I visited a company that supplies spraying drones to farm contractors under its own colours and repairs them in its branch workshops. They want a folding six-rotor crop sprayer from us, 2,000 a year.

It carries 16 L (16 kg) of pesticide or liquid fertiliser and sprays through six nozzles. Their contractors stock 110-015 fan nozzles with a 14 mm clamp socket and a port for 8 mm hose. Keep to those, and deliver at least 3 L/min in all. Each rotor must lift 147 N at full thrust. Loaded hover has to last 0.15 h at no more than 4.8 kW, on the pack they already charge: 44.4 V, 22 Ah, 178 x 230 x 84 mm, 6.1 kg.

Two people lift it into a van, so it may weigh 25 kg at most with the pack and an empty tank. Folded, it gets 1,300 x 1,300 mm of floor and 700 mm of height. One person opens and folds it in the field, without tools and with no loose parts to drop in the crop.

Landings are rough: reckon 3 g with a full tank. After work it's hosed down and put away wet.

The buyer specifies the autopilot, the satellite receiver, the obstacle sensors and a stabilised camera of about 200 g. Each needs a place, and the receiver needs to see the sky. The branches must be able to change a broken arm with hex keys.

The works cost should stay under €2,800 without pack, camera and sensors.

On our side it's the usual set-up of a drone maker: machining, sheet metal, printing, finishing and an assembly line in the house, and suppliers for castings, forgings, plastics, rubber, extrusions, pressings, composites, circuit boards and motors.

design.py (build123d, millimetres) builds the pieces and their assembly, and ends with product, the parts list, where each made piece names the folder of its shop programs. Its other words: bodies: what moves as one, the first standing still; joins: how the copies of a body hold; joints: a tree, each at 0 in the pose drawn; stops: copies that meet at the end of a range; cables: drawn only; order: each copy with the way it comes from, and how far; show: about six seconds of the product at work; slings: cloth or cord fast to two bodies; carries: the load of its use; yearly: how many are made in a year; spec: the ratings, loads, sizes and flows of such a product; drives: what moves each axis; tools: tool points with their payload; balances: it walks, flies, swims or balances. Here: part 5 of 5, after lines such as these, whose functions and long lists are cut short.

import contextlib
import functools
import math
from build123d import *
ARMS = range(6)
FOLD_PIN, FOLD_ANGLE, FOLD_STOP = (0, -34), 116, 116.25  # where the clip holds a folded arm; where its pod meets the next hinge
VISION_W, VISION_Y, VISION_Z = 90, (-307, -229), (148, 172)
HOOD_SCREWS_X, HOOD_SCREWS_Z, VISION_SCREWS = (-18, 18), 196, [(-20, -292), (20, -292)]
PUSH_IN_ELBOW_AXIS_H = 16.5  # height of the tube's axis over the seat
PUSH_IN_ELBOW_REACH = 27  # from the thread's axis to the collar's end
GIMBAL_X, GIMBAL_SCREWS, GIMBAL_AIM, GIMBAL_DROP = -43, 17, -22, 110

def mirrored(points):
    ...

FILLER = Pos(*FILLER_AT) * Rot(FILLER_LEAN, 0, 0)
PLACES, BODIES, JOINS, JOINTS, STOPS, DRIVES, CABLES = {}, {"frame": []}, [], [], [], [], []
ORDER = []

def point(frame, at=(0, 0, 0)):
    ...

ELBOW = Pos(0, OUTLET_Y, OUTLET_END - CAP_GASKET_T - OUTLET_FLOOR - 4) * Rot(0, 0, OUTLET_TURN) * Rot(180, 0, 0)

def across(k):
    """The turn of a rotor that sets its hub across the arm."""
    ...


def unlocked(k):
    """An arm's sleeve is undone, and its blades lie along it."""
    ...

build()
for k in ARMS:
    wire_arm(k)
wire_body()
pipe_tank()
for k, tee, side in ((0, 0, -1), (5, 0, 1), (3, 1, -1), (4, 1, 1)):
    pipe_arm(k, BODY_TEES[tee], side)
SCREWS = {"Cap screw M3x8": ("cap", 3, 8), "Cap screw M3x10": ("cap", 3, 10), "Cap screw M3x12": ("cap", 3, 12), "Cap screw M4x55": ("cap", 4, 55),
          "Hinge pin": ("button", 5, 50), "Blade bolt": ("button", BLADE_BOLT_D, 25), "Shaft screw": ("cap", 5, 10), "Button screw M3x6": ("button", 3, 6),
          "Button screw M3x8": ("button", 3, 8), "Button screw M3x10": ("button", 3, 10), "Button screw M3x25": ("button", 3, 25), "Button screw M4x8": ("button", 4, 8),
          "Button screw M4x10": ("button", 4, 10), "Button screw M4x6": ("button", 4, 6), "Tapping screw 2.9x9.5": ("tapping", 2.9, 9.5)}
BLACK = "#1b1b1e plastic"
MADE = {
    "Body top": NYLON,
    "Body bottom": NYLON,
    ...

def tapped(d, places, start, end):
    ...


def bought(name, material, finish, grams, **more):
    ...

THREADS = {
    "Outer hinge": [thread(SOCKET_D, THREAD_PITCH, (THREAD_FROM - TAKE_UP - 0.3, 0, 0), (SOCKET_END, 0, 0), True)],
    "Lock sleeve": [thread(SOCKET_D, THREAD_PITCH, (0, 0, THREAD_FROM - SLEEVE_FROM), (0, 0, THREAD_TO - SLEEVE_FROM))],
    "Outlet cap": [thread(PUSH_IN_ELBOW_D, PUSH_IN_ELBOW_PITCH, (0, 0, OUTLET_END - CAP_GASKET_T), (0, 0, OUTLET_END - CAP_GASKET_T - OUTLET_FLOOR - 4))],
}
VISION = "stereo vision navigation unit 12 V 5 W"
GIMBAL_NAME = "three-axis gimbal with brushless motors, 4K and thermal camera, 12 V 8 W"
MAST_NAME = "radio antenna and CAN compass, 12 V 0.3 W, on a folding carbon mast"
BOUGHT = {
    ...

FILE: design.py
    "Arm socket": bought("keyed board socket XT90-F, 90 A", "PA6", "yellow plastic", 7),
    "Arm plug": bought("keyed lead plug XT90-M, 90 A", "PA6", "yellow plastic", 7),
    "Small socket": bought("keyed board socket XT30UPB-F, 15 A", "PA6", "yellow plastic", 1),
    "Small plug": bought("keyed lead plug XT30U-M, 15 A", "PA6", "yellow plastic", 1),
    "Vision unit": bought(VISION, "aluminium", "#55585e paint", 150, threads=tapped(3, VISION_SCREWS, VISION_Z[1], VISION_Z[1] - 7)),
    "Vision face": bought(VISION, "glass", "#12305a plastic", 12),
    "Ground radar": bought("terrain radar 24 GHz, CAN, 12 V 2 W", "PC", BLACK, 75),
    "Landing camera": bought("landing marker camera 5 V 1 W", "ABS", BLACK, 20),
    "Tail lamp": bought("status lamp 5 V 1 W with USB-C port", "PC", "#e6e2de plastic", 10),
    "Gimbal base": bought(GIMBAL_NAME, "aluminium", BLACK, 80, threads=tapped(3, mirrored([(GIMBAL_SCREWS, GIMBAL_SCREWS)]), 0, -5.5)),
    "Gimbal yaw arm": bought(GIMBAL_NAME, "aluminium", BLACK, 32),
    "Gimbal roll arm": bought(GIMBAL_NAME, "aluminium", BLACK, 25),
    "Gimbal camera": bought(GIMBAL_NAME, "aluminium", "#2a2b2f plastic", 65),
    "Antenna mast": bought(MAST_NAME, "carbon fibre", BLACK, 30),
    "Antenna": bought(MAST_NAME, "ABS", BLACK, 22),
    "Flight controller": bought("flight controller 168 MHz with gyroscope, accelerometer, compass and barometer, 5 V 2 W", "ABS", "#8d9096 plastic", 45),
    "Power module": bought("power module 60 V to 5 V 3 A and 12 V 4 A, fused, with voltage sensing", "aluminium", "#55585e paint", 40),
    "Radio receiver": bought("radio air unit 2.4 GHz for control, telemetry and video, with Ethernet, 5 V 4 W", "aluminium", "#55585e paint", 30),
    "Satellite receiver": bought("four-constellation satellite receiver with patch antenna, 5 V 0.5 W", "ABS", "white plastic", 25),
    "CAN hub": bought("CAN hub 12 V, four ports", "ABS", BLACK, 12),
    "Vision computer": bought("vision computer module 20 to 60 V 5 W, fused, with 12 V and 5 V camera outputs", "aluminium", "#55585e paint", 55),
    "Lead grommet": bought("rubber grommet for a 14 mm hole, 14 x 10, 2 mm panel", "rubber", "black rubber", 1, flexible=True),
    "Hose grommet": bought("rubber grommet for a 12 mm hole, 12 x 8.4, 2 mm panel", "rubber", "black rubber", 0.9, flexible=True),
    "Pod grommet": bought("three-way sealing grommet for a 13 mm hole, 2.6 mm panel", "rubber", "black rubber", 0.9, flexible=True),
    "Arm grommet": bought("split three-way sealing grommet for a 28 mm hole, 4 mm panel", "rubber", "black rubber", 5, flexible=True),
    "Loom grommet": bought("split ten-way sealing grommet for a 24 mm hole, 2 mm panel", "rubber", "black rubber", 3, flexible=True),
    "Insert M3": {"bought": "INSERT M3x4"},
    "Insert M4": {"bought": "INSERT M4x6"},
    "Lock nut M3": {"bought": "ISO10511 M3", "material": "stainless steel A2"},
    "Lock nut M4": {"bought": "ISO10511 M4", "material": "stainless steel A2"},
    "Lock nut M5": {"bought": "ISO10511 M5", "material": "stainless steel A2", "finish": "blackened steel"},
}
STANDARDS = {"cap": "ISO4762 M", "button": "ISO7380 M", "tapping": "TAPPING "}
PIVOT_STEEL, SCREW_STEEL = {"material": "alloy steel 10.9", "finish": "blackened steel"}, {"material": "stainless steel A2", "finish": "stainless steel"}


def spun(turns):
    """Neighbouring rotors turn opposite ways, and stop with their hubs across the arms."""
    return {f"rotor {k + 1}": across(k) + 360 * (turns if k % 2 else -turns - 1) for k in ARMS}


product = {
    "name": "Folding crop-spraying hexacopter, 16 L",
    "yearly": 2000,
    "pieces": {
        **{name: {"folder": name.lower().replace(" ", "_"), "material": material, "finish": finish, **({"threads": THREADS[name]} if name in THREADS else {})}
           for name, (material, finish) in MADE.items()},
        **BOUGHT,
        **{name: {"bought": f"{STANDARDS[head]}{d}x{length}", **(PIVOT_STEEL if name in ("Hinge pin", "Blade bolt") else SCREW_STEEL)} for name, (head, d, length) in SCREWS.items()},
    },
    "bodies": BODIES,
    "joins": JOINS,
    "joints": JOINTS,
    "stops": STOPS,
    "slings": [["Tether-1", "frame", "filler cap"]],
    "drives": DRIVES,
    "tools": [{"on": "Tank-1", "at": [0, -20, 225], "payload_kg": 16}],
    "balances": True,
    "cables": CABLES,
    "order": ORDER,
    "carries": [{"on": ["Tank-1"], "newtons": 160}],
    "show": [
        {"move": {**spun(1), "gimbal yaw": -70, "gimbal roll": 20, "gimbal pitch": 60}, "seconds": 1},
        {"move": {**spun(6), "pump": 3600, "gimbal yaw": 0, "gimbal roll": 0, "gimbal pitch": 0}, "seconds": 3, "steady": True},
        {"move": {name: value for k in ARMS for name, value in unlocked(k).items()}, "seconds": 1},
        {"move": {f"fold {k + 1}": FOLD_ANGLE for k in ARMS}, "seconds": 2},
    ],
    "spec": {
        "grams": 22000,
        "volts": 44.4, "watts": 4800, "run_hours": 0.15,
        "flows": [{"of": "water", "bar": 0.02, "in": point(FILLER), "out": point(ELBOW, (PUSH_IN_ELBOW_REACH - 8, 0, PUSH_IN_ELBOW_AXIS_H)), "bore": 6}],
        "loads": [{"on": "Propeller hub-1", "newtons": 147, "way": [0, 0, 1]}],  # full thrust of one rotor
    },
}
